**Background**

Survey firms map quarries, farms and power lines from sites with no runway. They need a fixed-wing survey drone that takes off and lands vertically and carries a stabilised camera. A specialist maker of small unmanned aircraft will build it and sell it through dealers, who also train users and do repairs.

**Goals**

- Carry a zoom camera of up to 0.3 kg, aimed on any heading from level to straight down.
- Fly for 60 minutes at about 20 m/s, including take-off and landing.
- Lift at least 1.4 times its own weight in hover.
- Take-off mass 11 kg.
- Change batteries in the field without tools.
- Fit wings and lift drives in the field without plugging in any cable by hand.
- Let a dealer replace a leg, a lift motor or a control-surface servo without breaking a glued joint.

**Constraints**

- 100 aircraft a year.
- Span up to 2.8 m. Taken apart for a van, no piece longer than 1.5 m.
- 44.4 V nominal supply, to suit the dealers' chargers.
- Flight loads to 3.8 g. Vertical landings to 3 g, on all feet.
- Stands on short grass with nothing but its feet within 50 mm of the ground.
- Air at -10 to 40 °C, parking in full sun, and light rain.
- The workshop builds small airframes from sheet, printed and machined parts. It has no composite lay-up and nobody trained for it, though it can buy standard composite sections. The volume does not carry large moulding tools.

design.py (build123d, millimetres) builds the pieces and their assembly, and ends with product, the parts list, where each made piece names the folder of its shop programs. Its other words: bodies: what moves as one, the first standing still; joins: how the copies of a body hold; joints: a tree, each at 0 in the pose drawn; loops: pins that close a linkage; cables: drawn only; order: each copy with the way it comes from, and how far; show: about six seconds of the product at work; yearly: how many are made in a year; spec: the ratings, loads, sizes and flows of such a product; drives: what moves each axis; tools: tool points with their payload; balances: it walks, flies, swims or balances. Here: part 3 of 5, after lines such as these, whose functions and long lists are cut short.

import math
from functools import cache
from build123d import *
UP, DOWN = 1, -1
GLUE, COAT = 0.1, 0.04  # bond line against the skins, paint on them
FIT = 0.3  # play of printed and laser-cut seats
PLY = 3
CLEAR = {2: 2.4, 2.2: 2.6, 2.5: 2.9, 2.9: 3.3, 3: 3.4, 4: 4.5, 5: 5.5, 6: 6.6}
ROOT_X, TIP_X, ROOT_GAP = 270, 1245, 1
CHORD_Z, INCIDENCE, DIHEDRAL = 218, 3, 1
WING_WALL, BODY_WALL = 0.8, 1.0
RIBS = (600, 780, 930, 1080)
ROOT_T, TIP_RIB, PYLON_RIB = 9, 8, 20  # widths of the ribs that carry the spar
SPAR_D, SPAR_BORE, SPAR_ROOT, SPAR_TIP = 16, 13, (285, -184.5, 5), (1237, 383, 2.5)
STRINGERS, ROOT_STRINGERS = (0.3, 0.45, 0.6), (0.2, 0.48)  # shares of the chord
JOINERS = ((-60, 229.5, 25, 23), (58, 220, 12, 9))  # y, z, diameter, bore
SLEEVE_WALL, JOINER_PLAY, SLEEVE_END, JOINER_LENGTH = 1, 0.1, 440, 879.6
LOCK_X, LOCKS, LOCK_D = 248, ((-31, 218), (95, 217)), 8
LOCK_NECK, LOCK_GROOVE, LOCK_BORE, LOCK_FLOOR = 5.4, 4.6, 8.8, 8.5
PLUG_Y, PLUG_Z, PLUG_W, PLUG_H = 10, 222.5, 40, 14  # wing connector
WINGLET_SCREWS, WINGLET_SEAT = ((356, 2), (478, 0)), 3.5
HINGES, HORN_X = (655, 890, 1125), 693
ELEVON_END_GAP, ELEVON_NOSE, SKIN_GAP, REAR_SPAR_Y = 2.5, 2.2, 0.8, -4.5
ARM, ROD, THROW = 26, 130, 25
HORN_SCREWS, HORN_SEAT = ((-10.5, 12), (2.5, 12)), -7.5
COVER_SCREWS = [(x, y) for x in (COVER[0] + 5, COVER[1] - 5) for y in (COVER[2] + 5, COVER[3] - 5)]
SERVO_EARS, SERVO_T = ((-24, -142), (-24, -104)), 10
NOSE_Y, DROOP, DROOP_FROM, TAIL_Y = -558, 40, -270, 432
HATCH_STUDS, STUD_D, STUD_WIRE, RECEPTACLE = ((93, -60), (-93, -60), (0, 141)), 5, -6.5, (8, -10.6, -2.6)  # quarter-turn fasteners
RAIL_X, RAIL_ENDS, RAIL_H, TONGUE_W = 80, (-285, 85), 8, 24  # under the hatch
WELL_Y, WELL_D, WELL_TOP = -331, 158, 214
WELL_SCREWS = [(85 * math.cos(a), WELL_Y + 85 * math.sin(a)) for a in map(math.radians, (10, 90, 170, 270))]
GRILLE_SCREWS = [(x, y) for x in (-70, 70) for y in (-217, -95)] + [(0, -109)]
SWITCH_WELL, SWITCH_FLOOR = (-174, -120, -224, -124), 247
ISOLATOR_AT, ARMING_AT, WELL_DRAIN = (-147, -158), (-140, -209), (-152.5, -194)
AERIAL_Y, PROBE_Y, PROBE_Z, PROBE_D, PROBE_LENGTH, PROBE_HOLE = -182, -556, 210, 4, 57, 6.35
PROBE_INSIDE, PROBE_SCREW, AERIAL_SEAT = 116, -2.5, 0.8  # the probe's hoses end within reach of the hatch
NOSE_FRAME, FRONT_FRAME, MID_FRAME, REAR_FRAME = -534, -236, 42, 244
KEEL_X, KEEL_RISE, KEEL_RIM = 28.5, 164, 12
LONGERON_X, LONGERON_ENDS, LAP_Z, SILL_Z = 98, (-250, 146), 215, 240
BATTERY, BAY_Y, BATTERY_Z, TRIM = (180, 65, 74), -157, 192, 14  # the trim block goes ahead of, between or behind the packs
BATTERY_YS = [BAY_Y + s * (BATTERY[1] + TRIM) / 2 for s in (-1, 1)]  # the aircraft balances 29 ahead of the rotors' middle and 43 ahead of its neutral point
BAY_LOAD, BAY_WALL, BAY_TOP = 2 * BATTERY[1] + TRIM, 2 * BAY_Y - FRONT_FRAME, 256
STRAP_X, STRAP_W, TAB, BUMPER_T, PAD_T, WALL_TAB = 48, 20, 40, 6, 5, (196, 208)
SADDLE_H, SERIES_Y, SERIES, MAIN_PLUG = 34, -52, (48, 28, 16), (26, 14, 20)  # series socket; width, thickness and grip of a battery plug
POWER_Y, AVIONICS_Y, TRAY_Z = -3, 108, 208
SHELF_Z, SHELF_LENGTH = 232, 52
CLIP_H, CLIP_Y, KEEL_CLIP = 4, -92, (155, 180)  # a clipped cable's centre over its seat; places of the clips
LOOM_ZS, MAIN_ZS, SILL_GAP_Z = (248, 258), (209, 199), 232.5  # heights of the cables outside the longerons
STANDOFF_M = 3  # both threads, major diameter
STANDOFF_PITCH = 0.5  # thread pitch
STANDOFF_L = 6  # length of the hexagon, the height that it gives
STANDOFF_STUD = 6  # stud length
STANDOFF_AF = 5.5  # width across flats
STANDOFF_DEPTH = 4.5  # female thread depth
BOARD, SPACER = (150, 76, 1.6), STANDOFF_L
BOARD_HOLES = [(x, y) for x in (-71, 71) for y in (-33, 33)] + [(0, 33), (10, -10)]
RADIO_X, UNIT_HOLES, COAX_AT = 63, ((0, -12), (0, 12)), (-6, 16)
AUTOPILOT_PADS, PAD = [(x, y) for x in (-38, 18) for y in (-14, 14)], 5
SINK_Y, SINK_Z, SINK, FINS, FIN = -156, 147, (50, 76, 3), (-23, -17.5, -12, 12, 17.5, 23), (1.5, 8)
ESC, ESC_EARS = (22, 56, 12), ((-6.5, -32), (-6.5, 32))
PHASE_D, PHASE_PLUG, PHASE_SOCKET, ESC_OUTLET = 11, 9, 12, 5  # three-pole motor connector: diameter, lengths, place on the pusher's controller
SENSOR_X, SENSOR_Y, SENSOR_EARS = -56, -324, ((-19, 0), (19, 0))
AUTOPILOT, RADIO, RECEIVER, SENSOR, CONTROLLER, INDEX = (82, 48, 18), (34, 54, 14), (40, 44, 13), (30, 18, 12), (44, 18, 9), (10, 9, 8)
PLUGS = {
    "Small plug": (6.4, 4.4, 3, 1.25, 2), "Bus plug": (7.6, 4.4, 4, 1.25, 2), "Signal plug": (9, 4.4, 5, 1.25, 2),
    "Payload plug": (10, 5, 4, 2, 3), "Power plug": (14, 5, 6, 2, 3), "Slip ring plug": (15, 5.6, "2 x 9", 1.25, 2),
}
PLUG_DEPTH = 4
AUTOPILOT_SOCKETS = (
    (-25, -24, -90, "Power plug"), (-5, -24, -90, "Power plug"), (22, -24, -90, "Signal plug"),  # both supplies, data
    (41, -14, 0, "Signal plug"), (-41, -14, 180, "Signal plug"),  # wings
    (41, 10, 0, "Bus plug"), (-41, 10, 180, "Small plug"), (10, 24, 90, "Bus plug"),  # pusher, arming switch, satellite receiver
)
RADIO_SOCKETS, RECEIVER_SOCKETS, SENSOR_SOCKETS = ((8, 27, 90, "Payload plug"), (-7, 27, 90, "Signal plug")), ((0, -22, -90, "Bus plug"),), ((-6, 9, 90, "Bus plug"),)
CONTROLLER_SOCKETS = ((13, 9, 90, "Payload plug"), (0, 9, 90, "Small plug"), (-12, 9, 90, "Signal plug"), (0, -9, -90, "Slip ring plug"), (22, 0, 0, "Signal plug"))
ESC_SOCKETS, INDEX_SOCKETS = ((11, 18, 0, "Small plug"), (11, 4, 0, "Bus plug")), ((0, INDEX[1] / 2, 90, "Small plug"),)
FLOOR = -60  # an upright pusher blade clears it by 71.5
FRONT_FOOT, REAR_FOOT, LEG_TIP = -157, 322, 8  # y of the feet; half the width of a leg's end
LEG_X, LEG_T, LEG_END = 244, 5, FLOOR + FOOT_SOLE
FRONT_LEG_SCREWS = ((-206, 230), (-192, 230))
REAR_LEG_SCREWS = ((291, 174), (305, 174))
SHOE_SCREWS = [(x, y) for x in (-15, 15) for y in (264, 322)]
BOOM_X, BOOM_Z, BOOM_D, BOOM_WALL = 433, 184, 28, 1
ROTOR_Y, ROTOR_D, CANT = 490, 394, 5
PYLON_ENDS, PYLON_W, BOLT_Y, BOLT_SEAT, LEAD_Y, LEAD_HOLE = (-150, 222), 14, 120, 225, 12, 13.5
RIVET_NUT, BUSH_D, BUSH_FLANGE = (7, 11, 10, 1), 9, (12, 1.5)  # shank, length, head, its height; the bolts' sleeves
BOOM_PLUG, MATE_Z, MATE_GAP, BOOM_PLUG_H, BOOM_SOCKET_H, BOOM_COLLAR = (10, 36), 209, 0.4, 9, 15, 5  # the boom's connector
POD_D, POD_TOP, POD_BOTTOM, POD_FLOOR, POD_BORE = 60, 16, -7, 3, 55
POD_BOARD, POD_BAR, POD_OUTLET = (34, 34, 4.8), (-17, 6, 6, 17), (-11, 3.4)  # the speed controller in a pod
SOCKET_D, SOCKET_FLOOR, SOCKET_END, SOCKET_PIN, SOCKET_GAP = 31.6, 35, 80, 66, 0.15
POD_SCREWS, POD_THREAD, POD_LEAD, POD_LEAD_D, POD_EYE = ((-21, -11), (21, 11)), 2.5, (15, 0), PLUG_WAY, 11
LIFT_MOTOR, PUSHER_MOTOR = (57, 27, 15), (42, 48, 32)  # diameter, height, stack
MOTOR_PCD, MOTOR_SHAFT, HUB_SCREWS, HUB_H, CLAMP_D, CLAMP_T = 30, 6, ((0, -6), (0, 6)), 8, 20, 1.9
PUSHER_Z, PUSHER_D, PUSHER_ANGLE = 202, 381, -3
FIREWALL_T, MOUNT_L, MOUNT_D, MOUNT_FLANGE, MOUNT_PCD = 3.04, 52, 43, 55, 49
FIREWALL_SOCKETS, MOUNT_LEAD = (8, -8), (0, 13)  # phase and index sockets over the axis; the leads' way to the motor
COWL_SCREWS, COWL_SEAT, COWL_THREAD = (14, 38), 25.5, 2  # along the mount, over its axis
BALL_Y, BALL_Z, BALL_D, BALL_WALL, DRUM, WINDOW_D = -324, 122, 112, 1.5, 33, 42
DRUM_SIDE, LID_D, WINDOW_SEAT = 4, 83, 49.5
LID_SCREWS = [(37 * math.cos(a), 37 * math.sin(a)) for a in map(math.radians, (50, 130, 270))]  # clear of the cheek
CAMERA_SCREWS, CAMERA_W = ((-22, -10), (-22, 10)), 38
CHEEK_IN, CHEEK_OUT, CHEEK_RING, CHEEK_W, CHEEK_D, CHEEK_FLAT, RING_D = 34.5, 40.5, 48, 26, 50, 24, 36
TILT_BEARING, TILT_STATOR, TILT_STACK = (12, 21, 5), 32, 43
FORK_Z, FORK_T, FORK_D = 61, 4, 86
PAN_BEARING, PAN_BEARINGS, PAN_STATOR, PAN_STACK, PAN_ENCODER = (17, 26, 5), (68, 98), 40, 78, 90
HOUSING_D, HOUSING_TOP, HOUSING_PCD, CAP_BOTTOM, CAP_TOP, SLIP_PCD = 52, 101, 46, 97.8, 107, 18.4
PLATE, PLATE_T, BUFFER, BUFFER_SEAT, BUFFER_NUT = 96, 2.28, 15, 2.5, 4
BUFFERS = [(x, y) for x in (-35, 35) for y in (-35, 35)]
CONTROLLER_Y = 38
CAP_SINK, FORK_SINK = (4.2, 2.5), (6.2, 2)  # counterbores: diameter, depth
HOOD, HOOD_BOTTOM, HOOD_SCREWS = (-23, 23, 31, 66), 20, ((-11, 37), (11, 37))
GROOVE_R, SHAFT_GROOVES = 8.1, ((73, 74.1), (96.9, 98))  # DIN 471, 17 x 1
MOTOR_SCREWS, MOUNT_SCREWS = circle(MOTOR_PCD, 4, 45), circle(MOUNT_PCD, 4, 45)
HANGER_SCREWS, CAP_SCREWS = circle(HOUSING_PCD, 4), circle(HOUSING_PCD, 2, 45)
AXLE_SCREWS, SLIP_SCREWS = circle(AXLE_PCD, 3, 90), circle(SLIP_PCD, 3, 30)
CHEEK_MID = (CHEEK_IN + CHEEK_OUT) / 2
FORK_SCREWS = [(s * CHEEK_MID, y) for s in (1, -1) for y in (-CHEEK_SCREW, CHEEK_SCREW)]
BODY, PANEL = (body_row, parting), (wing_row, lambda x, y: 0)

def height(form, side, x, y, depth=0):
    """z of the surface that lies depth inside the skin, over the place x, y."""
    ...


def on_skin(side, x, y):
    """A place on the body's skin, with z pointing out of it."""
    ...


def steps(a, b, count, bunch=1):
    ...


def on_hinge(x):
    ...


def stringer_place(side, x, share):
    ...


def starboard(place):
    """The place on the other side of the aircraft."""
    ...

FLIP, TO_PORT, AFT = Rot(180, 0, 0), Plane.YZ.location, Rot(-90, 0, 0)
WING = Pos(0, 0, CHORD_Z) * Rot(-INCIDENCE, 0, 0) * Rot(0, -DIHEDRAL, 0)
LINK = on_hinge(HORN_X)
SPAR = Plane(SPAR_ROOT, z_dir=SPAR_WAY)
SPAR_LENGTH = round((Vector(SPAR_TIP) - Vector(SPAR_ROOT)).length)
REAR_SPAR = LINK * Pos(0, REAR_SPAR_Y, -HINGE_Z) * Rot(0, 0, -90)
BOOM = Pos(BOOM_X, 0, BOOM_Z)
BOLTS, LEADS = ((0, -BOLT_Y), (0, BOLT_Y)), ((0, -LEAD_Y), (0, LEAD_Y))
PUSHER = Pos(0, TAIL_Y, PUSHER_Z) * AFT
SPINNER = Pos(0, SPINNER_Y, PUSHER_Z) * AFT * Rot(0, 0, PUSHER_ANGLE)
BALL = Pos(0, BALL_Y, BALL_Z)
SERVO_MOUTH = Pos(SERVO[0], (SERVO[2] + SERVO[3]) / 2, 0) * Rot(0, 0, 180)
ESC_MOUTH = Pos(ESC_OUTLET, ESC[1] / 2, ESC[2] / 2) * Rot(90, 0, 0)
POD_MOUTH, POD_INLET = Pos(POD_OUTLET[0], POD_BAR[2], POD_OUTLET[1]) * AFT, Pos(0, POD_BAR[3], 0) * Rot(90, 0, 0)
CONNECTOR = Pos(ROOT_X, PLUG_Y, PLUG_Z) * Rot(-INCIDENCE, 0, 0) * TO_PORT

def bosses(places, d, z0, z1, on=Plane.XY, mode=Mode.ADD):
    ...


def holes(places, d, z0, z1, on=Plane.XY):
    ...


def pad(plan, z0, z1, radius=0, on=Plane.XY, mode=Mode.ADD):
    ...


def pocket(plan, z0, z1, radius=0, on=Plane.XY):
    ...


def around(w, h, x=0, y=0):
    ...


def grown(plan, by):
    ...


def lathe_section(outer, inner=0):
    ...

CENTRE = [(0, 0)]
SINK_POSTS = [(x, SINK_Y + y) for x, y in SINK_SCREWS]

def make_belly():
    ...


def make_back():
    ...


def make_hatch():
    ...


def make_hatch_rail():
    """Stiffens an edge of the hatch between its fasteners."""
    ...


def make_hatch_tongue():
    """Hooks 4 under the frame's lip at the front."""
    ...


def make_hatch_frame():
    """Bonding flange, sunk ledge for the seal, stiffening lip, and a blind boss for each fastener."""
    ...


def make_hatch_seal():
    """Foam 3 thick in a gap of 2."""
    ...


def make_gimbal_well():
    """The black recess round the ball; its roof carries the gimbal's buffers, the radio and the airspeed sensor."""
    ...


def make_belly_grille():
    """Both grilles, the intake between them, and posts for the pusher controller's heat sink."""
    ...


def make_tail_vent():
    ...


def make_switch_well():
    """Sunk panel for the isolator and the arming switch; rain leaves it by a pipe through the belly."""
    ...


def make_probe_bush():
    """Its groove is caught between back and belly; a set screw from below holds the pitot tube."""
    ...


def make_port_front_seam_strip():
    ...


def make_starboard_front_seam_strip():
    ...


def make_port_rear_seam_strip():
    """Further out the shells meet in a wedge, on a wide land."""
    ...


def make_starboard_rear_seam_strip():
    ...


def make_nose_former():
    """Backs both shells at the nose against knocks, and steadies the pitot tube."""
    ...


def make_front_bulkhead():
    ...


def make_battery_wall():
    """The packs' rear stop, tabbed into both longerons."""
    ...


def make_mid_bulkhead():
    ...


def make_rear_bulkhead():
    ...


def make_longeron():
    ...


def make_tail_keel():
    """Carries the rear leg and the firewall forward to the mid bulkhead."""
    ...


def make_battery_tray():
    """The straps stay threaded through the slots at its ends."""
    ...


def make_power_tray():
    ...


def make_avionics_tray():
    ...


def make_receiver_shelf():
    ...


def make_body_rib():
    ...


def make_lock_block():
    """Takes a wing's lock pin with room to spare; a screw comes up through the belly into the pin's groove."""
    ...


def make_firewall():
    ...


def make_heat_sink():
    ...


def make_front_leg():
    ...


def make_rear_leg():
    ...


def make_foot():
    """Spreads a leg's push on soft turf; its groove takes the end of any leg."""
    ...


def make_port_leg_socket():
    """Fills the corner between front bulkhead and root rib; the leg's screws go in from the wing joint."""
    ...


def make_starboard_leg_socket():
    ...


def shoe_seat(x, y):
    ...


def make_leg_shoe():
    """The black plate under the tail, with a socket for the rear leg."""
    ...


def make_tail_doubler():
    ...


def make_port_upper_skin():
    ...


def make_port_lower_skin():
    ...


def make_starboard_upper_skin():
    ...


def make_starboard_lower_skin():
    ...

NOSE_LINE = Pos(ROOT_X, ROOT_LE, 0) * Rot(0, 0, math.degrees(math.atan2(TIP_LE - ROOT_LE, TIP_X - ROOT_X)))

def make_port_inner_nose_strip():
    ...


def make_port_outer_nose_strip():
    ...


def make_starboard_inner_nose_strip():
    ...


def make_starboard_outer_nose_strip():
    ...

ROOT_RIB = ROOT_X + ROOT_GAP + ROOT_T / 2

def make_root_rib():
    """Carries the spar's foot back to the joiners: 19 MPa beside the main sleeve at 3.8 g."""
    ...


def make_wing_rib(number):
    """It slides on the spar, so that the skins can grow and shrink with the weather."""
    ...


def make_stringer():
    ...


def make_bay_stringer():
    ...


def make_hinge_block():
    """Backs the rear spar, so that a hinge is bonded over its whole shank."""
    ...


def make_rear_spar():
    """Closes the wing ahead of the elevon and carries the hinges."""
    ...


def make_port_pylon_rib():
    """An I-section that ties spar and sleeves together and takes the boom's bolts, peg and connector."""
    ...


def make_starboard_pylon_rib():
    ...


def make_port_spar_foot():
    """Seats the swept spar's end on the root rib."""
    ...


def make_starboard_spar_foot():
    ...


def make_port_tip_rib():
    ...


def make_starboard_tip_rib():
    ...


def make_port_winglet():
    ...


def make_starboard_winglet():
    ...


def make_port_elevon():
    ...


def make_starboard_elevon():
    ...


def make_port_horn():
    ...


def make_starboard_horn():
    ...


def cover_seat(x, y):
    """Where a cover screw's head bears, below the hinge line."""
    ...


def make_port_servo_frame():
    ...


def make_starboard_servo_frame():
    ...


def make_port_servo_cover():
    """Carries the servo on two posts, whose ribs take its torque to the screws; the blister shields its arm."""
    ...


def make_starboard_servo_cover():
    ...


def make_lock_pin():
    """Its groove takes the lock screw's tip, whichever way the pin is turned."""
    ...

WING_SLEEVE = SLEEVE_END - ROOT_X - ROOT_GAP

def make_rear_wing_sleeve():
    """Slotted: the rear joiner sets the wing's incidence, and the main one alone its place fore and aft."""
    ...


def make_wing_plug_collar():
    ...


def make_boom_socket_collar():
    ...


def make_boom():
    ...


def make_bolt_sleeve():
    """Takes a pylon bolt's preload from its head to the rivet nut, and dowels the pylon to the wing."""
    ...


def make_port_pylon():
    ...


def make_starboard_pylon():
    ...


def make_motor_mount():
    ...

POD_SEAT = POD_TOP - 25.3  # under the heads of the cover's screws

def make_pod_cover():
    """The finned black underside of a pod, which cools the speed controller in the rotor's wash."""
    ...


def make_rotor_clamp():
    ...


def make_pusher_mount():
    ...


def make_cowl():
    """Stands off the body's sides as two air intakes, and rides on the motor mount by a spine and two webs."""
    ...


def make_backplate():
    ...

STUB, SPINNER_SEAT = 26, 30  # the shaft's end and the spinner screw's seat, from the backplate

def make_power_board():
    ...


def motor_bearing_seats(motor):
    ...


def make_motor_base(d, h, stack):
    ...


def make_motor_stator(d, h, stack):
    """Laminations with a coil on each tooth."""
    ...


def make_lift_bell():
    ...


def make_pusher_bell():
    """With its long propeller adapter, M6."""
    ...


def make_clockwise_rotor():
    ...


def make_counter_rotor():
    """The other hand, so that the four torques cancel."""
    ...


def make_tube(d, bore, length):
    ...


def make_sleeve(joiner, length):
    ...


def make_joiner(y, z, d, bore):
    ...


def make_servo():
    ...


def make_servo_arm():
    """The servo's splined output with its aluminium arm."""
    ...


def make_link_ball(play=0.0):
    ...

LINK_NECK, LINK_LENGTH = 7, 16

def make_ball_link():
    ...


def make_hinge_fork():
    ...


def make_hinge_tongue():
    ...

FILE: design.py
POWER_PINS, SIGNAL_BLADE = [(x, 0) for x in steps(-15, 6, 3)], around(6, 8, 14)
BOOM_PINS, BOOM_BLADE = [(0, y) for y in steps(-14, 7, 3)], around(6, 3, 0, 14)


def contact_pins(pins, blade, root, tip):
    """Four power pins and a signal blade, with pointed ends."""
    with BuildPart() as contacts:
        bosses(pins, 3.5, root, tip)
        pad(blade, root, tip)
        chamfer(contacts.edges().group_by(Axis.Z)[-1 if tip > root else 0], 0.8)
    return contacts.part


def contact_holes(pins, blade, depth):
    """Their holes, those of the pins each with a funnel at z = 0."""
    holes(pins, 3.6, 0, depth)
    pocket(grown(blade, 0.1), 0, depth)
    with BuildSketch() as funnels:
        with Locations(*pins):
            Circle(2.6)
    extrude(funnels.sketch, math.copysign(1, depth), taper=45, mode=Mode.SUBTRACT)


def make_wing_socket():
    with BuildPart() as socket:
        pad(around(PLUG_W, PLUG_H), -16, 0, 2)
        pad(around(PLUG_W + 6, PLUG_H + 5), -PLY - 2, -PLY, 3)
        contact_holes(POWER_PINS, SIGNAL_BLADE, -10)
    return socket.part


def make_wing_plug():
    flange = ROOT_GAP + ROOT_T + FIT
    with BuildPart() as plug:
        pad(around(PLUG_W, PLUG_H), 0.2, 16, 2)
        pad(around(PLUG_W + 10, PLUG_H + 5), flange, flange + 2, 3)
        add(contact_pins(POWER_PINS, SIGNAL_BLADE, 1, -8))
    return plug.part


def make_boom_socket():
    with BuildPart() as socket:
        pad(around(*BOOM_PLUG), 0, BOOM_SOCKET_H, 2)
        contact_holes(BOOM_PINS, BOOM_BLADE, 8)
    return socket.part


def make_boom_plug():
    with BuildPart() as plug:
        pad(around(*BOOM_PLUG), -MATE_GAP - BOOM_PLUG_H, -MATE_GAP, 2)
        add(contact_pins(BOOM_PINS, BOOM_BLADE, -1, 6))
    return plug.part


def phase_nose(play=0.0, flats=(1,)):
    """The keyed nose of a round plug: one flat for three phases, two for a supply."""
    with BuildPart() as nose:
        bosses(CENTRE, PHASE_D - 2 + 2 * play, 0, 6 + play)
        for s in flats:
            pocket(around(12, 2, 0, s * (5.3 - 0.6 * len(flats) + play)), 0, 7)
    return nose.part


def make_phase_plug(flats=(1,)):
    with BuildPart() as plug:
        bosses(CENTRE, PHASE_D, -PHASE_PLUG, 0)
        add(phase_nose(0, flats))
        chamfer(plug.edges().group_by(Axis.Z)[-1], 0.6)
    return plug.part


def make_supply_plug():
    return make_phase_plug((1, -1))


def make_phase_socket():
    with BuildPart() as socket:
        bosses(CENTRE, PHASE_D, 0, PHASE_SOCKET)
        add(phase_nose(0.03), mode=Mode.SUBTRACT)
    return socket.part


def make_lift_controller():
    """A potted board with both its sockets; heat-conducting adhesive holds it to the pod's cover."""
    with BuildPart() as unit:
        pad(around(*POD_BOARD[:2]), POD_BOTTOM, POD_BOTTOM + POD_BOARD[2], 3)
        pad(POD_BAR, POD_BOTTOM, 8.6, 1)
        add(POD_MOUTH * phase_nose(0.03), mode=Mode.SUBTRACT)
        add(POD_INLET * phase_nose(0.03, (1, -1)), mode=Mode.SUBTRACT)
    return unit.part


def make_rivet_nut():
    shank, length, head, high = RIVET_NUT
    with BuildPart() as nut:
        revolve(lathe_section(((shank / 2, -length, 0.8), (shank / 2, 0), (head / 2, 0), (head / 2, high))), Axis.Z)
        holes(CENTRE, 5, 1 - length, high)
    return nut.part


def make_hatch_stud():
    """A winged quarter-turn stud, locked: the receptacle's spring wire lies along x in its cam slots."""
    with BuildPart() as stud:
        revolve(lathe_section(((STUD_D / 2, STUD_WIRE - 3, 0.5), (STUD_D / 2, 0), (6, 0), (6, 1.5, 0.6))), Axis.Z)
        pad(around(16, 7, 0, 4.5), -1, 1, 2, Plane.YZ)
        pocket(around(1.2, 6), STUD_WIRE - 3, STUD_WIRE + 0.7)
        for plan in ((-0.6, 3, -0.6, 3), (-3, 0.6, -3, 0.6)):
            pocket(plan, STUD_WIRE - 0.5, STUD_WIRE + 0.7)
    return stud.part


def make_stud_receptacle():
    d, floor, top = RECEPTACLE
    with BuildPart() as cup:
        revolve(lathe_section(((d / 2, floor, 0.4), (d / 2, top)), ((STUD_D / 2 + 0.1, floor), (STUD_D / 2 + 0.1, top, 0.6))), Axis.Z)
        bosses([(0, STUD_WIRE)], 1, -3, 3, Plane.YZ)
    return cup.part


def make_cable_clip():
    """The cable runs along y."""
    with BuildPart() as clip:
        pad(around(9, 16), 0, 0.8, 1)
        pad(around(8, 2 * CLIP_H, 0, CLIP_H), -3, 3, 2.5, Plane.XZ)
        holes([(0, CLIP_H)], 6.2, -3, 3, Plane.XZ)
        pocket(around(2, 6), CLIP_H, 2 * CLIP_H)
    return clip.part


def make_buffer():
    with BuildPart() as buffer:
        bosses(CENTRE, BUFFER, 0, BUFFER)
        for z in (0, BUFFER - BUFFER_NUT):
            holes(CENTRE, 4, z, z + BUFFER_NUT)
    return buffer.part


def signal_socket(mouth, kind="Signal plug"):
    w, h = PLUGS[kind][:2]
    for plan in (around(w, h), around(2, 1.6, 0, h / 2)):
        pocket(plan, -PLUG_DEPTH, 1, on=Plane(mouth * TO_PORT))


def mouths(size, sockets, unit=Location()):
    return [(unit * Pos(x, y, size[2] / 2) * Rot(0, 0, angle), kind) for x, y, angle, kind in sockets]


def cased(size, sockets=(), ears=(), tapped=()):
    """An electronic unit: its case, its keyed sockets, and its ears or tapped holes."""
    w, length, h = size
    with BuildPart() as unit:
        pad(around(w, length), 0, h, 2.5)
        chamfer(unit.edges().group_by(Axis.Z)[-1], 1)
        for mouth, kind in mouths(size, sockets):
            signal_socket(mouth, kind)
        for x, y in ears:
            pad(around(9 if y else 10, 10, x - math.copysign(1, x) * (not y), y - math.copysign(1, y) * bool(y)), 0, 2, 2)
            holes([(x, y)], 3.2 if y else CLEAR[2.2], 0, 2)
        if tapped:
            holes(tapped, 3, 0, 4.5)
    return unit.part


def make_signal_plug(kind):
    """Its mouth is at the origin, and it goes in along -x."""
    w, h = PLUGS[kind][:2]
    with BuildPart() as plug:
        pad(around(w - 0.1, h - 0.1), -PLUG_DEPTH, 2, on=Plane.YZ)
        pad(around(1.9, 1.5, 0, h / 2), -PLUG_DEPTH, 2, on=Plane.YZ)  # key and latch
    return plug.part


def make_index_socket():
    with BuildPart() as socket:
        pad(around(*INDEX[:2]), 0, INDEX[2])
        signal_socket(*mouths(INDEX, INDEX_SOCKETS)[0])
    return socket.part


def make_aerial_plug():
    with BuildPart() as plug:
        revolve(lathe_section(((1.98, -PLUG_DEPTH, 0.4), (1.98, 0), (3, 0), (3, 10, 1))), Axis.Z)
    return plug.part


def make_motor_controller():
    with BuildPart() as unit:
        add(cased(ESC, ESC_SOCKETS, ESC_EARS))
        add(ESC_MOUTH * phase_nose(0.03), mode=Mode.SUBTRACT)
    return unit.part


def make_autopilot():
    return cased(AUTOPILOT, AUTOPILOT_SOCKETS)


def make_radio():
    with BuildPart() as unit:
        add(cased(RADIO, RADIO_SOCKETS, tapped=UNIT_HOLES))
        holes([COAX_AT], 4, RADIO[2] - PLUG_DEPTH, RADIO[2])
    return unit.part


def make_satellite_receiver():
    return cased(RECEIVER, RECEIVER_SOCKETS, tapped=UNIT_HOLES)


def make_airspeed_sensor():
    return cased(SENSOR, SENSOR_SOCKETS, ears=SENSOR_EARS)


def make_gimbal_controller():
    return cased(CONTROLLER, CONTROLLER_SOCKETS, tapped=[(y, x) for x, y in UNIT_HOLES])


def make_block(w, length, h, radius):
    with BuildPart() as block:
        pad(around(w, length), 0, h, radius)
    return block.part


def make_battery():
    with BuildPart() as pack:
        pad(around(*BATTERY[:2]), 0, BATTERY[2])
        fillet(pack.edges(), 3)
    return pack.part


def make_battery_strap():
    inside = (-BAY_LOAD / 2, BAY_LOAD / 2, -PLY, BATTERY[2])
    with BuildPart() as strap:
        pad(grown(inside, 1.5), -STRAP_W / 2, STRAP_W / 2, 2, Plane.YZ)
        pocket(inside, -STRAP_W, STRAP_W, on=Plane.YZ)
    return strap.part


def make_battery_bumper():
    return make_block(130, 22, BUMPER_T, 4)


def make_battery_pad():
    """Spreads a pack's push over the wall ahead of it or behind it."""
    return make_block(2 * STRAP_X - STRAP_W - 2, 58, PAD_T, 4)


def make_trim_block():
    """Lifts out to make room for fingers, and gives way to a pack that swells."""
    with BuildPart() as block:
        pad(around(BATTERY[0], BATTERY[2]), -TRIM / 2, TRIM / 2, 3)
        for x in (-57, 0, 57):
            pocket(around(45, 46, x), -TRIM, TRIM, 6)
    return block.part


def make_series_socket():
    """Two sockets back to back, which put the packs in series."""
    length, w, h = SERIES
    with BuildPart() as socket:
        pad(around(length, w), 0, h, 2)
        for x in (-length / 2, length / 2):
            pocket(around(MAIN_PLUG[0] - 3, MAIN_PLUG[1] - 3, 0, h / 2), x - 12, x + 12, on=Plane.YZ)
    return socket.part


def make_socket_saddle():
    """Stands the series socket over the main sleeve, where fingers reach both plugs from all sides."""
    r, aft = JOINERS[0][2] / 2 + SLEEVE_WALL + GLUE, SERIES_Y - JOINERS[0][0]
    with BuildPart() as saddle:
        with BuildSketch(Plane.YZ):
            Polygon((-r - 1.5, 2), (r + 1.5, 2), (aft + SERIES[1] / 2, SADDLE_H), (aft - SERIES[1] / 2, SADDLE_H), align=None)
            Circle(r, mode=Mode.SUBTRACT)
        extrude(amount=15, both=True)
        pocket(around(20, 14, 5.5, 24), -15, 15, 4, Plane.YZ)
    return saddle.part


def make_battery_plug():
    (w, h, grip), mouth = MAIN_PLUG, SERIES[0] / 2
    with BuildPart() as plug:
        pad(around(w - 3.1, h - 3.1, 0, SERIES[2] / 2), mouth - 11.9, mouth, on=Plane.YZ)
        pad(around(w, h, 0, SERIES[2] / 2), mouth, mouth + grip, 2, Plane.YZ)
    return plug.part


def make_isolator_socket():
    w, h, _ = MAIN_PLUG
    with BuildPart() as socket:
        pad(around(h, w), -18, 0)
        pad(around(h + 6, w + 8), 0, 2.5, 3)
        pocket(around(h - 3, w - 3), -9.5, 2.5)
    return socket.part


def make_isolator_key():
    """Its grip stands above the well's rim."""
    w, h, _ = MAIN_PLUG
    with BuildPart() as key:
        pad(around(h - 3.1, w - 3.1), -9, 2.5)
        pad(around(h, w), 2.5, 34, 2)
        pocket(around(18, 9, 0, 25), -h, h, 3, Plane.YZ)
    return key.part


def make_arming_switch():
    with BuildPart() as switch:
        revolve(lathe_section(((6, -18), (6, 0), (7, 0), (7, 1.5, 0.5), (4.5, 1.5), (4.5, 1.8))), Axis.Z)
        for x in (-2.5, 2.5):
            pad(around(0.5, 2.8, x), -23, -18)  # solder tabs
    return switch.part


AERIAL_H = 54


def make_aerial():
    with BuildPart() as mast:
        revolve(lathe_section(((3, -9), (3, 0), (5.5, 0), (5, 6), (1.5, 12), (1.2, AERIAL_H))), Axis.Z)
    return mast.part


def make_aerial_tip():
    with BuildPart() as tip:
        bosses(CENTRE, 10, AERIAL_H, AERIAL_H + 7)
        fillet(tip.edges().filter_by(GeomType.CIRCLE), 2.5)
    return tip.part


def make_torque_stator(d, bore, stack, overhang, bare):
    """Stack and potted end windings of a frameless motor."""
    rim = d / 2 - bare
    with BuildPart() as stator:
        revolve(lathe_section(((rim, -overhang, 1), (rim, 0), (d / 2, 0, 0.3), (d / 2, stack), (rim, stack), (rim, stack + overhang, 1)), bore), Axis.Z)
    return stator.part


def make_hubbed_ring(d, z0, z1):
    """A rotor or magnet ring for the tilt axle; its hub bears on the bearing's inner ring."""
    with BuildPart() as ring:
        revolve(lathe_section(((7.25, CHEEK_OUT), (7.25, z0), (d / 2, z0), (d / 2, z1)), TILT_BEARING[0] + 0.02), Axis.Z)
    return ring.part


def make_pan_encoder_ring():
    with BuildPart() as ring:
        revolve(lathe_section(((10.5, 0), (10.5, 2), (17, 2), (17, 5.6)), PAN_BEARING[0] + 0.02), Axis.Z)
    return ring.part


def make_slip_ring():
    with BuildPart() as body:
        revolve(lathe_section(((6.2, -24), (6.2, 0), (12, 0), (12, 2))), Axis.Z)
        holes(SLIP_SCREWS, CLEAR[2], 0, 2)
        holes(CENTRE, 5.1, -24, -4)
    return body.part


# ---------------------------------------------------------------- standard parts
def make_inner_ring(bore, d, width):
    with BuildPart() as ring:
        revolve(lathe_section(((bore / 2 + 1.45, 0), (bore / 2 + 1.45, width)), ((bore / 2, 0, 0.3), (bore / 2, width, 0.3))), Axis.Z)
    return ring.part


def make_outer_ring(bore, d, width):
    with BuildPart() as ring:
        revolve(lathe_section(((d / 2, 0, 0.3), (d / 2, width, 0.3)), bore + 3), Axis.Z)
    return ring.part


def make_insert(d, length):
    with BuildPart() as insert:
        revolve(lathe_section((((d + 1) / 2, -length), ((d + 1) / 2, 0)), d), Axis.Z)
    return insert.part


def make_grommet(d, length):
    with BuildPart() as grommet:
        revolve(lathe_section(((d / 2, -length, 0.3), (d / 2, 0), (d / 2 + 1.2, 0), (d / 2 + 1.2, 1.2, 0.4)), d - 1.6), Axis.Z)
    return grommet.part


def make_push_rod():
    with BuildPart() as rod:
        bosses(CENTRE, 2.5, 2 * LINK_NECK - ROD, 0)
    return rod.part


def make_circlip():
    """DIN 471, 17 x 1."""
    r = GROOVE_R
    with BuildPart() as clip:
        bosses([(0, 0.5)], 2 * r + 3.6, 0, 1)
        pad((-5, 5, -r - 3.8, -5), 0, 1)
        bosses(CENTRE, 2 * (r + 3.8), 0, 1, mode=Mode.INTERSECT)
        holes(CENTRE, 2 * r, 0, 1)
        pocket((-1.65, 1.65, -2 * r, 0), 0, 1)
        holes([(x, -9.6) for x in (-3.35, 3.35)], 1.7, 0, 1)
    return clip.part


HEADS = {  # diameter, height, key
    "ISO4762": {2: (3.8, 2, 1.5), 2.5: (4.5, 2.5, 2), 3: (5.5, 3, 2.5), 4: (7, 4, 3), 5: (8.5, 5, 4)},
    "ISO7380": {3: (5.7, 1.65, 2), 4: (7.6, 2.2, 2.5)},
    "TAPPING": {2.2: (4.2, 1.8, 1.5), 2.9: (5.5, 2.4, 2)},
}
# Machine screws and plain nuts go in with medium thread locker; those of the wing locks carry a nylon patch.
SCREWS = {
    "Well screw": ("TAPPING", 2.2, 6.5), "Sensor screw": ("TAPPING", 2.2, 6.5), "Sink screw": ("ISO7380", 3, 20),
    "Controller screw": ("ISO7380", 3, 5), "Unit screw": ("ISO7380", 3, 6), "Board screw": ("ISO4762", 3, 5),
    "Grille screw": ("TAPPING", 2.2, 6.5), "Front leg screw": ("ISO4762", 3, 12), "Rear leg screw": ("ISO4762", 3, 10),
    "Shoe screw": ("TAPPING", 2.9, 13), "Lock screw": ("ISO7380", 4, 6), "Winglet screw": ("ISO7380", 4, 10),
    "Horn screw": ("TAPPING", 2.2, 9.5), "Servo screw": ("TAPPING", 2.2, 6.5), "Cover screw": ("TAPPING", 2.2, 6.5),
    "Arm screw": ("ISO4762", 2, 8), "Link screw": ("ISO4762", 2, 10), "Pylon bolt": ("ISO4762", 5, 35),
    "Motor screw": ("ISO4762", 4, 8), "Pod screw": ("ISO4762", POD_THREAD, 25), "Rotor screw": ("ISO7380", 3, 14),
    "Mount screw": ("ISO4762", 2.5, 6), "Cowl screw": ("ISO4762", COWL_THREAD, 6), "Spinner screw": ("ISO4762", 3, 10),
    "Buffer screw": ("ISO7380", 4, 6), "Hanger screw": ("ISO4762", 3, 14), "Cap screw": ("ISO4762", 2, 8),
    "Slip ring screw": ("ISO4762", 2, 5), "Fork screw": ("ISO7380", 3, 8), "Axle screw": ("ISO4762", 2.5, 5),
    "Camera screw": ("ISO4762", 3, 14), "Lid screw": ("TAPPING", 2.2, 9.5), "Side cap screw": ("ISO4762", 2.5, 10),
    "Hood screw": ("TAPPING", 2.9, 13),
}

@cache
def make_screw(kind, d, length):
    head, h, key = HEADS[kind][d]
    tip = ((0.2, -length), (d / 2, 0.8 * d - length)) if kind == "TAPPING" else ((d / 2, -length, 0.12 * d),)
    crown = ((head / 2, h, 0.1 * d),) if kind == "ISO4762" else ((head / 2, 0.2 * h), (0.42 * head, 0.6 * h), (0.25 * head, h))
    with BuildPart() as screw:
        revolve(lathe_section((*tip, (d / 2, 0), (head / 2, 0), *crown)), Axis.Z)
        with BuildSketch(Plane.XY.offset(h)):
            RegularPolygon(key / 2, 6, major_radius=False)
        extrude(amount=-0.55 * h, mode=Mode.SUBTRACT)
    return screw.part


def make_set_screw(d, length):
    with BuildPart() as screw:
        revolve(lathe_section(((d / 2, -length, 0.12 * d), (d / 2, 0))), Axis.Z)
        with BuildSketch():
            RegularPolygon(0.225 * d, 6, major_radius=False)
        extrude(amount=-0.6 * d, mode=Mode.SUBTRACT)
    return screw.part


def make_nut(d, flats, h, collar=0.0):
    with BuildPart() as nut:
        with BuildSketch():
            RegularPolygon(flats / 2, 6, major_radius=False)
        extrude(amount=h)
        if collar:
            bosses(CENTRE, 0.92 * flats, h, h + collar)
        holes(CENTRE, d, 0, h + collar)
    return nut.part


def make_standoff():
    up, down = (Align.CENTER, Align.CENTER, Align.MIN), (Align.CENTER, Align.CENTER, Align.MAX)
    with BuildPart() as standoff:
        Cylinder(0.59 * STANDOFF_AF, STANDOFF_L, align=up)
        chamfer(standoff.edges().filter_by(GeomType.CIRCLE), 0.08 * STANDOFF_AF)  # turned ends, which cut the hexagon's corners
        with BuildSketch():
            RegularPolygon(STANDOFF_AF / 2, 6, major_radius=False, rotation=30)
        extrude(amount=STANDOFF_L, mode=Mode.INTERSECT)
        with Locations((0, 0, STANDOFF_L)):
            Cylinder(STANDOFF_M / 2, STANDOFF_DEPTH, align=down, mode=Mode.SUBTRACT)  # female thread, at its major diameter
        Cylinder(STANDOFF_M / 2 - 0.65 * STANDOFF_PITCH, 1.5 * STANDOFF_PITCH, align=down)  # undercut
        with Locations((0, 0, -1.5 * STANDOFF_PITCH)):
            Cylinder(STANDOFF_M / 2, STANDOFF_STUD - 1.5 * STANDOFF_PITCH, align=down)  # stud
        chamfer(standoff.edges().group_by(Axis.Z)[0], 0.6 * STANDOFF_PITCH)
    return standoff.part


def make_camera():
    """A zoom block camera, in the frame of the ball's lid."""
    half = CAMERA_W / 2
    with BuildPart() as camera:
        pad((-34, 14, -half, half), -half, half, 2)
        bosses(CENTRE, 33, 14, 37, Plane.YZ)
        holes(CENTRE, 28, 35, 37, Plane.YZ)
        holes(CAMERA_SCREWS, 3, half - 5, half)
        pocket(around(7, 3), half - 4, half)  # socket, whose plug passes the hollow axle
    return camera.part


# ---------------------------------------------------------------- places
def at(places, z=0, frame=Location(), turn=Location()):
    return [frame * Pos(x, y, z) * turn for x, y in places]


def both(*places):
    """Port places, then their starboard twins."""
    return [*places, *map(starboard, places)]


def turned_over(places, turn):
    """The same, for a piece that must be turned to serve on the starboard side."""
    return [*places, *(starboard(place) * turn for place in places)]


HALF_TURN = Rot(0, 0, 180)
PODS = both(*(BOOM * Pos(0, s * ROTOR_Y, 0) * Rot(0, CANT, 0) * Rot(0, 0, 90 + 90 * s) for s in (-1, 1)))  # front, rear
MOTORS = [pod * Pos(0, 0, POD_TOP) for pod in PODS]
HUBS = [motor * Pos(0, 0, LIFT_MOTOR[1]) for motor in MOTORS]
TAIL_MOTOR = PUSHER * Pos(0, 0, MOUNT_L)
SINK_AT, POWER_TRAY, AVIONICS_TRAY = Pos(0, SINK_Y, SINK_Z), Pos(0, POWER_Y, TRAY_Z), Pos(0, AVIONICS_Y, TRAY_Z)
SHELF = Pos(0, REAR_FRAME - (PLY + SHELF_LENGTH) / 2, SHELF_Z)
BOARD_AT, RADIO_AT, ESC_AT = POWER_TRAY * Pos(0, 0, SPACER), Pos(RADIO_X, WELL_Y, WELL_TOP), SINK_AT * Pos(0, 0, SINK[2])
AUTOPILOT_AT, RECEIVER_AT, SENSOR_AT = AVIONICS_TRAY * Pos(-10, 0, PAD), SHELF * Pos(0, 0, PAD), Pos(SENSOR_X, SENSOR_Y, WELL_TOP)
TAIL_MOUTH, INDEX_AT = Pos(0, TAIL_Y + 1, PUSHER_Z + FIREWALL_SOCKETS[0]) * Rot(90, 0, 0), Pos(0, TAIL_Y - 2, PUSHER_Z + FIREWALL_SOCKETS[1] - INDEX[2] / 2)
BAY, BATTERIES = Pos(0, BAY_Y, BATTERY_Z), at([(0, y) for y in BATTERY_YS], BATTERY_Z)
SERIES_AT = Pos(0, SERIES_Y, JOINERS[0][1] + SADDLE_H)
LOCK_PLACES = [Pos(LOCK_X, y, z) for y, z in LOCKS]
FEET = [*both(Pos(LEG_X, FRONT_FOOT, LEG_END)), Pos(0, REAR_FOOT, LEG_END)]
PLATE_AT = BALL * Pos(0, 0, CAP_TOP)
CONTROLLER_AT = PLATE_AT * Pos(0, CONTROLLER_Y, PLATE_T)
CHEEKS = [BALL * TO_PORT, BALL * HALF_TURN * TO_PORT]  # motor side, encoder side
PROBE_AT, AERIAL_AT = Pos(0, PROBE_Y, PROBE_Z) * AFT, on_skin(UP, 0, AERIAL_Y).offset(AERIAL_SEAT).location
ISOLATOR, ARMING = Pos(*ISOLATOR_AT, SWITCH_FLOOR), Pos(*ARMING_AT, SWITCH_FLOOR)
HATCH_PLACES = [on_skin(UP, *place).location for place in HATCH_STUDS]
WELL_PLACES, GRILLE_PLACES = ([on_skin(DOWN, *place).location for place in places] for places in (WELL_SCREWS, GRILLE_SCREWS))
HORN = WING * LINK
ARM_END, HORN_END = HORN * Pos(0, -ROD, -ARM), HORN * Pos(0, 0, -ARM)
TIP = WING * Pos(TIP_X, 0, 0)
HINGE_PLACES = both(*(WING * on_hinge(x) for x in HINGES))
MAIN, REAR = (Pos(0, y, z) * TO_PORT for y, z, _, _ in JOINERS)
SERVOS = turned_over([HORN], Rot(0, 180, 0))
SOCKETS = {name: mouths(*unit) for name, *unit in (
    ("Autopilot-1", AUTOPILOT, AUTOPILOT_SOCKETS, AUTOPILOT_AT),
    ("Radio-1", RADIO, RADIO_SOCKETS, RADIO_AT),
    ("Satellite receiver-1", RECEIVER, RECEIVER_SOCKETS, RECEIVER_AT),
    ("Airspeed sensor-1", SENSOR, SENSOR_SOCKETS, SENSOR_AT),
    ("Gimbal controller-1", CONTROLLER, CONTROLLER_SOCKETS, CONTROLLER_AT),
    ("Motor controller-1", ESC, ESC_SOCKETS, ESC_AT),
    ("Index socket-1", INDEX, INDEX_SOCKETS, INDEX_AT),
)} | {f"Servo-{k}": [(servo * SERVO_MOUTH, "Signal plug")] for k, servo in enumerate(SERVOS, 1)}
PLUGGED = {kind: [(unit, mouth) for unit, sockets in SOCKETS.items() for mouth, takes in sockets if takes == kind] for kind in PLUGS}
BOOM_MOUTHS = both(Pos(BOOM_X, 0, MATE_Z))
ROOT_BAY = (ROOT_RIB + ROOT_T / 2 + BOOM_X - PYLON_RIB / 2) / 2
LOWER_BAYS = [(a + b) / 2 for a, b in ((BOOM_X + PYLON_RIB / 2, RIBS[0]), RIBS[1:3], RIBS[2:])]  # the servo's frame stiffens the bay between
BAY_STRINGERS = {
    UP: [stringer_place(UP, ROOT_BAY, share) for share in STRINGERS],
    DOWN: [stringer_place(DOWN, ROOT_BAY, share) for share in ROOT_STRINGERS] + [stringer_place(DOWN, x, share) for x in LOWER_BAYS for share in STRINGERS],
}
OUTSIDE = LONGERON_X + PLY / 2
CLIPS = [
    *(("Longeron-1", Pos(OUTSIDE, CLIP_Y, z) * Rot(0, 90, 0)) for z in LOOM_ZS),
    *(("Longeron-2", Pos(-OUTSIDE, CLIP_Y, z) * Rot(0, -90, 0)) for z in LOOM_ZS + MAIN_ZS),
    ("Tail keel-1", Pos(KEEL_X - PLY / 2, *KEEL_CLIP) * Rot(0, -90, 0)),
]

SCREW_PLACES = {
    "Well screw": [place * Pos(0, 0, COAT) for place in WELL_PLACES],
    "Sensor screw": at(SENSOR_EARS, 2, SENSOR_AT),
    "Grille screw": [place * Pos(0, 0, COAT) for place in GRILLE_PLACES],
    "Sink screw": [Pos(x, y, height(BODY, DOWN, x, y + 2.5) - 2 * COAT) * FLIP for x, y in SINK_POSTS],
    "Controller screw": at(ESC_EARS, SINK[2] + 2, SINK_AT),
    "Unit screw": [place for unit, under_it in ((RADIO_AT, 2), (CONTROLLER_AT * Rot(0, 0, 90), PLATE_T)) for place in at(UNIT_HOLES, -under_it, unit, FLIP)],
    "Board screw": at(BOARD_HOLES, BOARD[2], BOARD_AT),
    "Front leg screw": both(*at(FRONT_LEG_SCREWS, LEG_X + 9, TO_PORT)),
    "Rear leg screw": at(REAR_LEG_SCREWS, 5, TO_PORT),
    "Shoe screw": [Pos(x, y, shoe_seat(x, y)) * FLIP for x, y in SHOE_SCREWS],
    "Lock screw": both(*(place * Pos(0, 0, -LOCK_NECK / 2 - SCREWS["Lock screw"][2]) * FLIP for place in LOCK_PLACES)),
    "Winglet screw": both(*at(WINGLET_SCREWS, WINGLET_SEAT, TIP * TO_PORT)),
    "Horn screw": both(*at(HORN_SCREWS, HORN_SEAT, HORN, FLIP)),
    "Servo screw": both(*at(SERVO_EARS, 1, HORN)),
    "Cover screw": both(*(HORN * Pos(x, y, cover_seat(x, y)) * FLIP for x, y in COVER_SCREWS)),
    "Arm screw": both(ARM_END * TO_PORT * Pos(0, 0, 2.5)),
    "Link screw": both(HORN_END * TO_PORT * Pos(0, 0, 2.5)),
    "Pylon bolt": both(*at(BOLTS, BOLT_SEAT - BOOM_Z, BOOM)),
    "Motor screw": [place for motor in (*MOTORS, TAIL_MOTOR) for place in at(MOTOR_SCREWS, -POD_FLOOR, motor, FLIP)],
    "Pod screw": [place for pod in PODS for place in at(POD_SCREWS, POD_SEAT, pod, FLIP)],
    "Rotor screw": [place for hub in HUBS for place in at(HUB_SCREWS, HUB_H + CLAMP_T, hub)],
    "Mount screw": at(MOUNT_SCREWS, 3, PUSHER),
    "Cowl screw": at([(0, TAIL_Y + y) for y in COWL_SCREWS], PUSHER_Z + COWL_SEAT),
    "Spinner screw": at(CENTRE, SPINNER_SEAT, SPINNER),
    "Buffer screw": at(BUFFERS, -BUFFER - BUFFER_SEAT, PLATE_AT, FLIP) + at(BUFFERS, PLATE_T, PLATE_AT),
    "Hanger screw": at(HANGER_SCREWS, PLATE_T, PLATE_AT),
    "Cap screw": at(CAP_SCREWS, CAP_TOP - CAP_SINK[1], BALL),
    "Slip ring screw": at(SLIP_SCREWS, CAP_TOP + 2, BALL),
    "Fork screw": at(FORK_SCREWS, FORK_Z + FORK_T - FORK_SINK[1], BALL),
    "Hood screw": at(HOOD_SCREWS, FORK_Z + FORK_T, BALL),
    "Axle screw": [place for side in CHEEKS for place in at(AXLE_SCREWS, DRUM - DRUM_SIDE, side, FLIP)],
    "Camera screw": at(CAMERA_SCREWS, DRUM - DRUM_SIDE, CHEEKS[1]),
    "Lid screw": at(LID_SCREWS, DRUM - DRUM_SIDE + 1.8, CHEEKS[1]),
    "Side cap screw": [side * Pos(0, -CHEEK_FLAT - 5, CHEEK_MID) * Rot(90, 0, 0) for side in CHEEKS],
}


STAND = Pos(0, 0, -FLOOR)  # sets the aircraft's feet on the floor


def copies(piece, places):
    return [STAND * place * piece for place in places]


def screws(name):
    return copies(make_screw(*SCREWS[name]), SCREW_PLACES[name])


def plugs(kind):
    return copies(make_signal_plug(kind), [mouth for _, mouth in PLUGGED[kind]])


if __name__ == "__main__":
    assembly = Compound(children=[
        STAND * make_belly(),  # Belly-1
        STAND * make_back(),  # Back-1
        STAND * make_hatch(),  # Hatch-1
        STAND * make_hatch_frame(),  # Hatch frame-1
        STAND * make_hatch_seal(),  # Hatch seal-1
        *copies(make_hatch_rail(), both(Pos(RAIL_X, 0, 0))),  # Hatch rail
        STAND * make_hatch_tongue(),  # Hatch tongue-1
        *copies(make_stud_receptacle(), HATCH_PLACES),  # Stud receptacle
        *copies(make_hatch_stud(), [place * Pos(0, 0, COAT) for place in HATCH_PLACES]),  # Hatch stud
        *copies(make_tube(8.5, STUD_D, 1), [place * Pos(0, 0, -BODY_WALL - 1.3) for place in HATCH_PLACES]),  # Stud retainer
        STAND * make_port_front_seam_strip(),  # Port front seam strip-1
        STAND * make_starboard_front_seam_strip(),  # Starboard front seam strip-1
        STAND * make_port_rear_seam_strip(),  # Port rear seam strip-1
        STAND * make_starboard_rear_seam_strip(),  # Starboard rear seam strip-1
        STAND * make_gimbal_well(),  # Gimbal well-1
        STAND * make_belly_grille(),  # Belly grille-1
        STAND * make_tail_vent(),  # Tail vent-1
        STAND * make_switch_well(),  # Switch well-1
        STAND * PROBE_AT * make_probe_bush(),  # Probe bush-1
        STAND * PROBE_AT * Pos(0, PROBE_D / 2 + 3, PROBE_SCREW) * AFT * make_set_screw(2, 3),  # Probe screw-1
        STAND * PROBE_AT * Pos(0, 0, -PROBE_LENGTH) * make_tube(PROBE_D, 2, PROBE_LENGTH + PROBE_INSIDE),  # Pitot tube-1
        STAND * AERIAL_AT * make_aerial(),  # Aerial-1
        STAND * AERIAL_AT * make_aerial_tip(),  # Aerial tip-1
        STAND * RADIO_AT * Pos(*COAX_AT, RADIO[2]) * make_aerial_plug(),  # Aerial plug-1
        STAND * AERIAL_AT * FLIP * make_tube(11, 6.1, 1),  # Aerial gasket-1
        STAND * AERIAL_AT * Pos(0, 0, -AERIAL_SEAT - BODY_WALL - 0.25) * FLIP * make_nut(6, 10, 3.2),  # Aerial nut-1
        STAND * make_nose_former(),  # Nose former-1
        STAND * Pos(0, FRONT_FRAME, 0) * make_front_bulkhead(),  # Front bulkhead-1
        STAND * Pos(0, MID_FRAME, 0) * make_mid_bulkhead(),  # Mid bulkhead-1
        STAND * Pos(0, REAR_FRAME, 0) * make_rear_bulkhead(),  # Rear bulkhead-1
        STAND * Pos(0, TAIL_Y, 0) * make_firewall(),  # Firewall-1
        *copies(make_longeron(), both(Pos(LONGERON_X, 0, 0))),  # Longeron
        *copies(make_tail_keel(), both(Pos(KEEL_X, 0, 0))),  # Tail keel
        *copies(make_body_rib(), both(Pos(ROOT_X - PLY / 2, 0, 0))),  # Body rib
        *copies(make_lock_block(), turned_over(LOCK_PLACES, HALF_TURN)),  # Lock block
        *copies(make_insert(4, 4), both(*(place * Pos(0, 0, -LOCK_FLOOR) * FLIP for place in LOCK_PLACES))),  # Lock insert
        *copies(make_wing_socket(), turned_over([CONNECTOR], HALF_TURN)),  # Wing socket
        STAND * MAIN * Pos(0, 0, -ROOT_X) * make_sleeve(JOINERS[0], 2 * ROOT_X),  # Main body sleeve-1
        STAND * REAR * Pos(0, 0, -ROOT_X) * make_sleeve(JOINERS[1], 2 * ROOT_X),  # Rear body sleeve-1
        STAND * MAIN * make_joiner(*JOINERS[0]),  # Main joiner-1
        STAND * REAR * make_joiner(*JOINERS[1]),  # Rear joiner-1
        STAND * BAY * make_battery_tray(),  # Battery tray-1
        STAND * Pos(0, BAY_WALL, 0) * make_battery_wall(),  # Battery wall-1
        *copies(make_battery(), BATTERIES),  # Battery
        STAND * BAY * Pos(0, 0, BATTERY[2] / 2) * AFT * make_trim_block(),  # Trim block-1
        *copies(make_battery_strap(), both(BAY * Pos(STRAP_X, 0, 0))),  # Battery strap
        *copies(make_battery_bumper(), both(BAY * Pos(LONGERON_X - PLY / 2 - BUMPER_T, 0, 16) * TO_PORT)),  # Battery bumper
        *copies(make_battery_pad(), [BAY * turn * Pos(0, FRONT_FRAME + PLY / 2 - BAY_Y, 34) * AFT for turn in (Location(), HALF_TURN)]),  # Battery pad
        STAND * Pos(0, *JOINERS[0][:2]) * make_socket_saddle(),  # Socket saddle-1
        STAND * SERIES_AT * make_series_socket(),  # Series socket-1
        *copies(make_battery_plug(), [SERIES_AT, SERIES_AT * HALF_TURN]),  # Battery plug
        STAND * ISOLATOR * make_isolator_socket(),  # Isolator socket-1
        STAND * ISOLATOR * make_isolator_key(),  # Isolator key-1
        STAND * ARMING * make_arming_switch(),  # Arming switch-1
        STAND * ARMING * Pos(0, 0, -2) * FLIP * make_nut(12, 14, 2),  # Switch nut-1
        STAND * POWER_TRAY * make_power_tray(),  # Power tray-1
        STAND * BOARD_AT * make_power_board(),  # Power board-1
        *copies(make_standoff(), at(BOARD_HOLES, -SPACER, BOARD_AT)),  # Board spacer
        *copies(make_nut(3, 5.5, 2.4), at(BOARD_HOLES, -SPACER - PLY, BOARD_AT, FLIP)),  # Board nut
        STAND * SINK_AT * make_heat_sink(),  # Heat sink-1
        STAND * ESC_AT * make_motor_controller(),  # Motor controller-1
        *copies(make_lift_controller(), PODS),  # Lift controller
        STAND * AVIONICS_TRAY * make_avionics_tray(),  # Avionics tray-1
        *copies(make_block(14, 14, PAD, 2), at(AUTOPILOT_PADS, 0, AVIONICS_TRAY) + at(UNIT_HOLES, 0, SHELF)),  # Gel pad
        STAND * AUTOPILOT_AT * make_autopilot(),  # Autopilot-1
        STAND * RADIO_AT * make_radio(),  # Radio-1
        STAND * SHELF * make_receiver_shelf(),  # Receiver shelf-1
        STAND * RECEIVER_AT * make_satellite_receiver(),  # Satellite receiver-1
        STAND * SENSOR_AT * make_airspeed_sensor(),  # Airspeed sensor-1
        *plugs("Small plug"),  # Small plug
        *plugs("Bus plug"),  # Bus plug
        *plugs("Signal plug"),  # Signal plug
        *plugs("Payload plug"),  # Payload plug
        *plugs("Power plug"),  # Power plug
        *plugs("Slip ring plug"),  # Slip ring plug
        STAND * INDEX_AT * make_index_socket(),  # Index socket-1
        *copies(make_phase_plug(), [*(pod * POD_MOUTH for pod in PODS), ESC_AT * ESC_MOUTH, TAIL_MOUTH]),  # Phase plug
        *copies(make_supply_plug(), [pod * POD_INLET for pod in PODS]),  # Supply plug
        STAND * TAIL_MOUTH * make_phase_socket(),  # Phase socket-1
        *copies(make_cable_clip(), [place for _, place in CLIPS]),  # Cable clip
        STAND * make_port_leg_socket(),  # Port leg socket-1
        STAND * make_starboard_leg_socket(),  # Starboard leg socket-1
        *copies(make_front_leg(), both(Pos(LEG_X, 0, 0))),  # Front leg
        STAND * make_tail_doubler(),  # Tail doubler-1
        STAND * make_leg_shoe(),  # Leg shoe-1
        STAND * make_rear_leg(),  # Rear leg-1
        *copies(make_foot(), FEET),  # Foot
        STAND * WING * make_port_upper_skin(),  # Port upper skin-1
        STAND * starboard(WING) * make_starboard_upper_skin(),  # Starboard upper skin-1
        STAND * WING * make_port_lower_skin(),  # Port lower skin-1
        STAND * starboard(WING) * make_starboard_lower_skin(),  # Starboard lower skin-1
        STAND * WING * NOSE_LINE * make_port_inner_nose_strip(),  # Port inner nose strip-1
        STAND * starboard(WING * NOSE_LINE) * make_starboard_inner_nose_strip(),  # Starboard inner nose strip-1
        STAND * WING * NOSE_LINE * make_port_outer_nose_strip(),  # Port outer nose strip-1
        STAND * starboard(WING * NOSE_LINE) * make_starboard_outer_nose_strip(),  # Starboard outer nose strip-1
        STAND * WING * make_port_pylon_rib(),  # Port pylon rib-1
        STAND * starboard(WING) * make_starboard_pylon_rib(),  # Starboard pylon rib-1
        STAND * WING * make_port_spar_foot(),  # Port spar foot-1
        STAND * starboard(WING) * make_starboard_spar_foot(),  # Starboard spar foot-1
        STAND * WING * make_port_tip_rib(),  # Port tip rib-1
        STAND * starboard(WING) * make_starboard_tip_rib(),  # Starboard tip rib-1
        STAND * TIP * make_port_winglet(),  # Port winglet-1
        STAND * starboard(TIP) * make_starboard_winglet(),  # Starboard winglet-1
        STAND * WING * make_port_elevon(),  # Port elevon-1
        STAND * starboard(WING) * make_starboard_elevon(),  # Starboard elevon-1
        STAND * HORN * make_port_horn(),  # Port horn-1
        STAND * starboard(HORN) * make_starboard_horn(),  # Starboard horn-1
        STAND * WING * make_port_servo_frame(),  # Port servo frame-1
        STAND * starboard(WING) * make_starboard_servo_frame(),  # Starboard servo frame-1
        STAND * WING * make_port_servo_cover(),  # Port servo cover-1
        STAND * starboard(WING) * make_starboard_servo_cover(),  # Starboard servo cover-1
        STAND * BOOM * make_port_pylon(),  # Port pylon-1
        STAND * starboard(BOOM) * make_starboard_pylon(),  # Starboard pylon-1
        *copies(make_root_rib(), both(WING * Pos(ROOT_RIB, 0, 0))),  # Root rib
        *copies(make_wing_rib(1), both(WING * Pos(RIBS[0], 0, 0))),  # Rib A
        *copies(make_wing_rib(2), both(WING * Pos(RIBS[1], 0, 0))),  # Rib B
        *copies(make_wing_rib(3), both(WING * Pos(RIBS[2], 0, 0))),  # Rib C
        *copies(make_wing_rib(4), both(WING * Pos(RIBS[3], 0, 0))),  # Rib D
        *copies(make_tube(SPAR_D, SPAR_BORE, SPAR_LENGTH), both(WING * SPAR.location)),  # Main spar
        *copies(make_rear_spar(), both(WING * REAR_SPAR)),  # Rear spar
        *copies(make_stringer(), turned_over([WING * stringer_place(UP, BOOM_X + PYLON_RIB / 2 + 1, share) for share in STRINGERS], HALF_TURN)),  # Stringer
        *copies(make_bay_stringer(), both(*(WING * place for place in BAY_STRINGERS[UP] + BAY_STRINGERS[DOWN]))),  # Bay stringer
        *copies(make_hinge_block(), [place * Pos(0, REAR_SPAR_Y - PLY / 2, 0) * AFT for place in HINGE_PLACES]),  # Hinge block
        *copies(make_sleeve(JOINERS[0], WING_SLEEVE), both(MAIN * Pos(0, 0, ROOT_X + ROOT_GAP))),  # Main wing sleeve
        *copies(make_rear_wing_sleeve(), both(REAR * Pos(0, 0, ROOT_X + ROOT_GAP))),  # Rear wing sleeve
        *copies(make_lock_pin(), both(*(place * Rot(-INCIDENCE, -DIHEDRAL, 0) * TO_PORT for place in LOCK_PLACES))),  # Lock pin
        *copies(make_wing_plug(), turned_over([CONNECTOR], HALF_TURN)),  # Wing plug
        *copies(make_wing_plug_collar(), both(CONNECTOR * Pos(0, 0, ROOT_GAP + 0.5))),  # Wing plug collar
        *copies(make_insert(4, 6), both(*at(WINGLET_SCREWS, 0, TIP * TO_PORT))),  # Winglet insert
        *copies(make_hinge_fork(), HINGE_PLACES),  # Hinge fork
        *copies(make_hinge_tongue(), HINGE_PLACES),  # Hinge tongue
        *copies(make_servo(), SERVOS),  # Servo
        *copies(make_servo_arm(), turned_over([HORN * Pos(0, -ROD, 0)], HALF_TURN)),  # Servo arm
        *copies(make_push_rod(), both(HORN_END * Pos(0, -LINK_NECK, 0) * AFT)),  # Push rod
        *copies(make_ball_link(), both(ARM_END, HORN_END * HALF_TURN)),  # Ball link
        *copies(make_nut(2.5, 5, 2), both(*(end * Pos(0, LINK_LENGTH, 0) * AFT for end in (ARM_END, HORN_END * HALF_TURN)))),  # Rod lock nut
        *copies(make_link_ball(), both(ARM_END * TO_PORT, HORN_END * TO_PORT)),  # Link ball
        *copies(make_nut(2, 4, 1.6), both(HORN_END * TO_PORT * Pos(0, 0, -5.5) * FLIP)),  # Link nut
        *copies(make_boom(), turned_over([BOOM], HALF_TURN)),  # Boom
        *copies(make_rivet_nut(), both(*at(BOLTS, BOOM_D / 2, BOOM))),  # Rivet nut
        *copies(make_bolt_sleeve(), SCREW_PLACES["Pylon bolt"]),  # Bolt sleeve
        *copies(make_boom_plug(), BOOM_MOUTHS),  # Boom plug
        *copies(make_boom_socket(), BOOM_MOUTHS),  # Boom socket
        *copies(make_boom_socket_collar(), [mouth * Pos(0, 0, 1.2) for mouth in BOOM_MOUTHS]),  # Boom socket collar
        *copies(make_motor_mount(), PODS[0::2]),  # Front motor mount
        *copies(make_motor_mount(), PODS[1::2]),  # Rear motor mount
        *copies(make_tube(3, 0, 32), [pod * Pos(0, SOCKET_PIN, -16) for pod in PODS]),  # Mount pin
        *copies(make_pod_cover(), PODS),  # Pod cover
        *copies(make_motor_base(*LIFT_MOTOR), MOTORS),  # Lift motor base
        *copies(make_motor_stator(*LIFT_MOTOR), MOTORS),  # Lift motor stator
        *copies(make_tube(13, MOTOR_SHAFT + 0.05, 5), [motor * Pos(0, 0, z) for motor in MOTORS for z in motor_bearing_seats(LIFT_MOTOR)]),  # Lift motor bearing
        *copies(make_lift_bell(), MOTORS),  # Lift motor bell
        *copies(make_clockwise_rotor(), [HUBS[0], HUBS[3]]),  # Clockwise rotor
        *copies(make_counter_rotor(), [HUBS[1], HUBS[2]]),  # Counter rotor
        *copies(make_rotor_clamp(), [hub * Pos(0, 0, HUB_H) for hub in HUBS]),  # Rotor clamp
        STAND * PUSHER * make_pusher_mount(),  # Pusher mount-1
        STAND * TAIL_MOTOR * make_motor_base(*PUSHER_MOTOR),  # Pusher motor base-1
        STAND * TAIL_MOTOR * make_motor_stator(*PUSHER_MOTOR),  # Pusher motor stator-1
        *copies(make_tube(13, MOTOR_SHAFT + 0.05, 5), [TAIL_MOTOR * Pos(0, 0, z) for z in motor_bearing_seats(PUSHER_MOTOR)]),  # Pusher motor bearing
        STAND * TAIL_MOTOR * make_pusher_bell(),  # Pusher motor bell-1
        STAND * PUSHER * make_cowl(),  # Cowl-1
        STAND * SPINNER * make_backplate(),  # Backplate-1
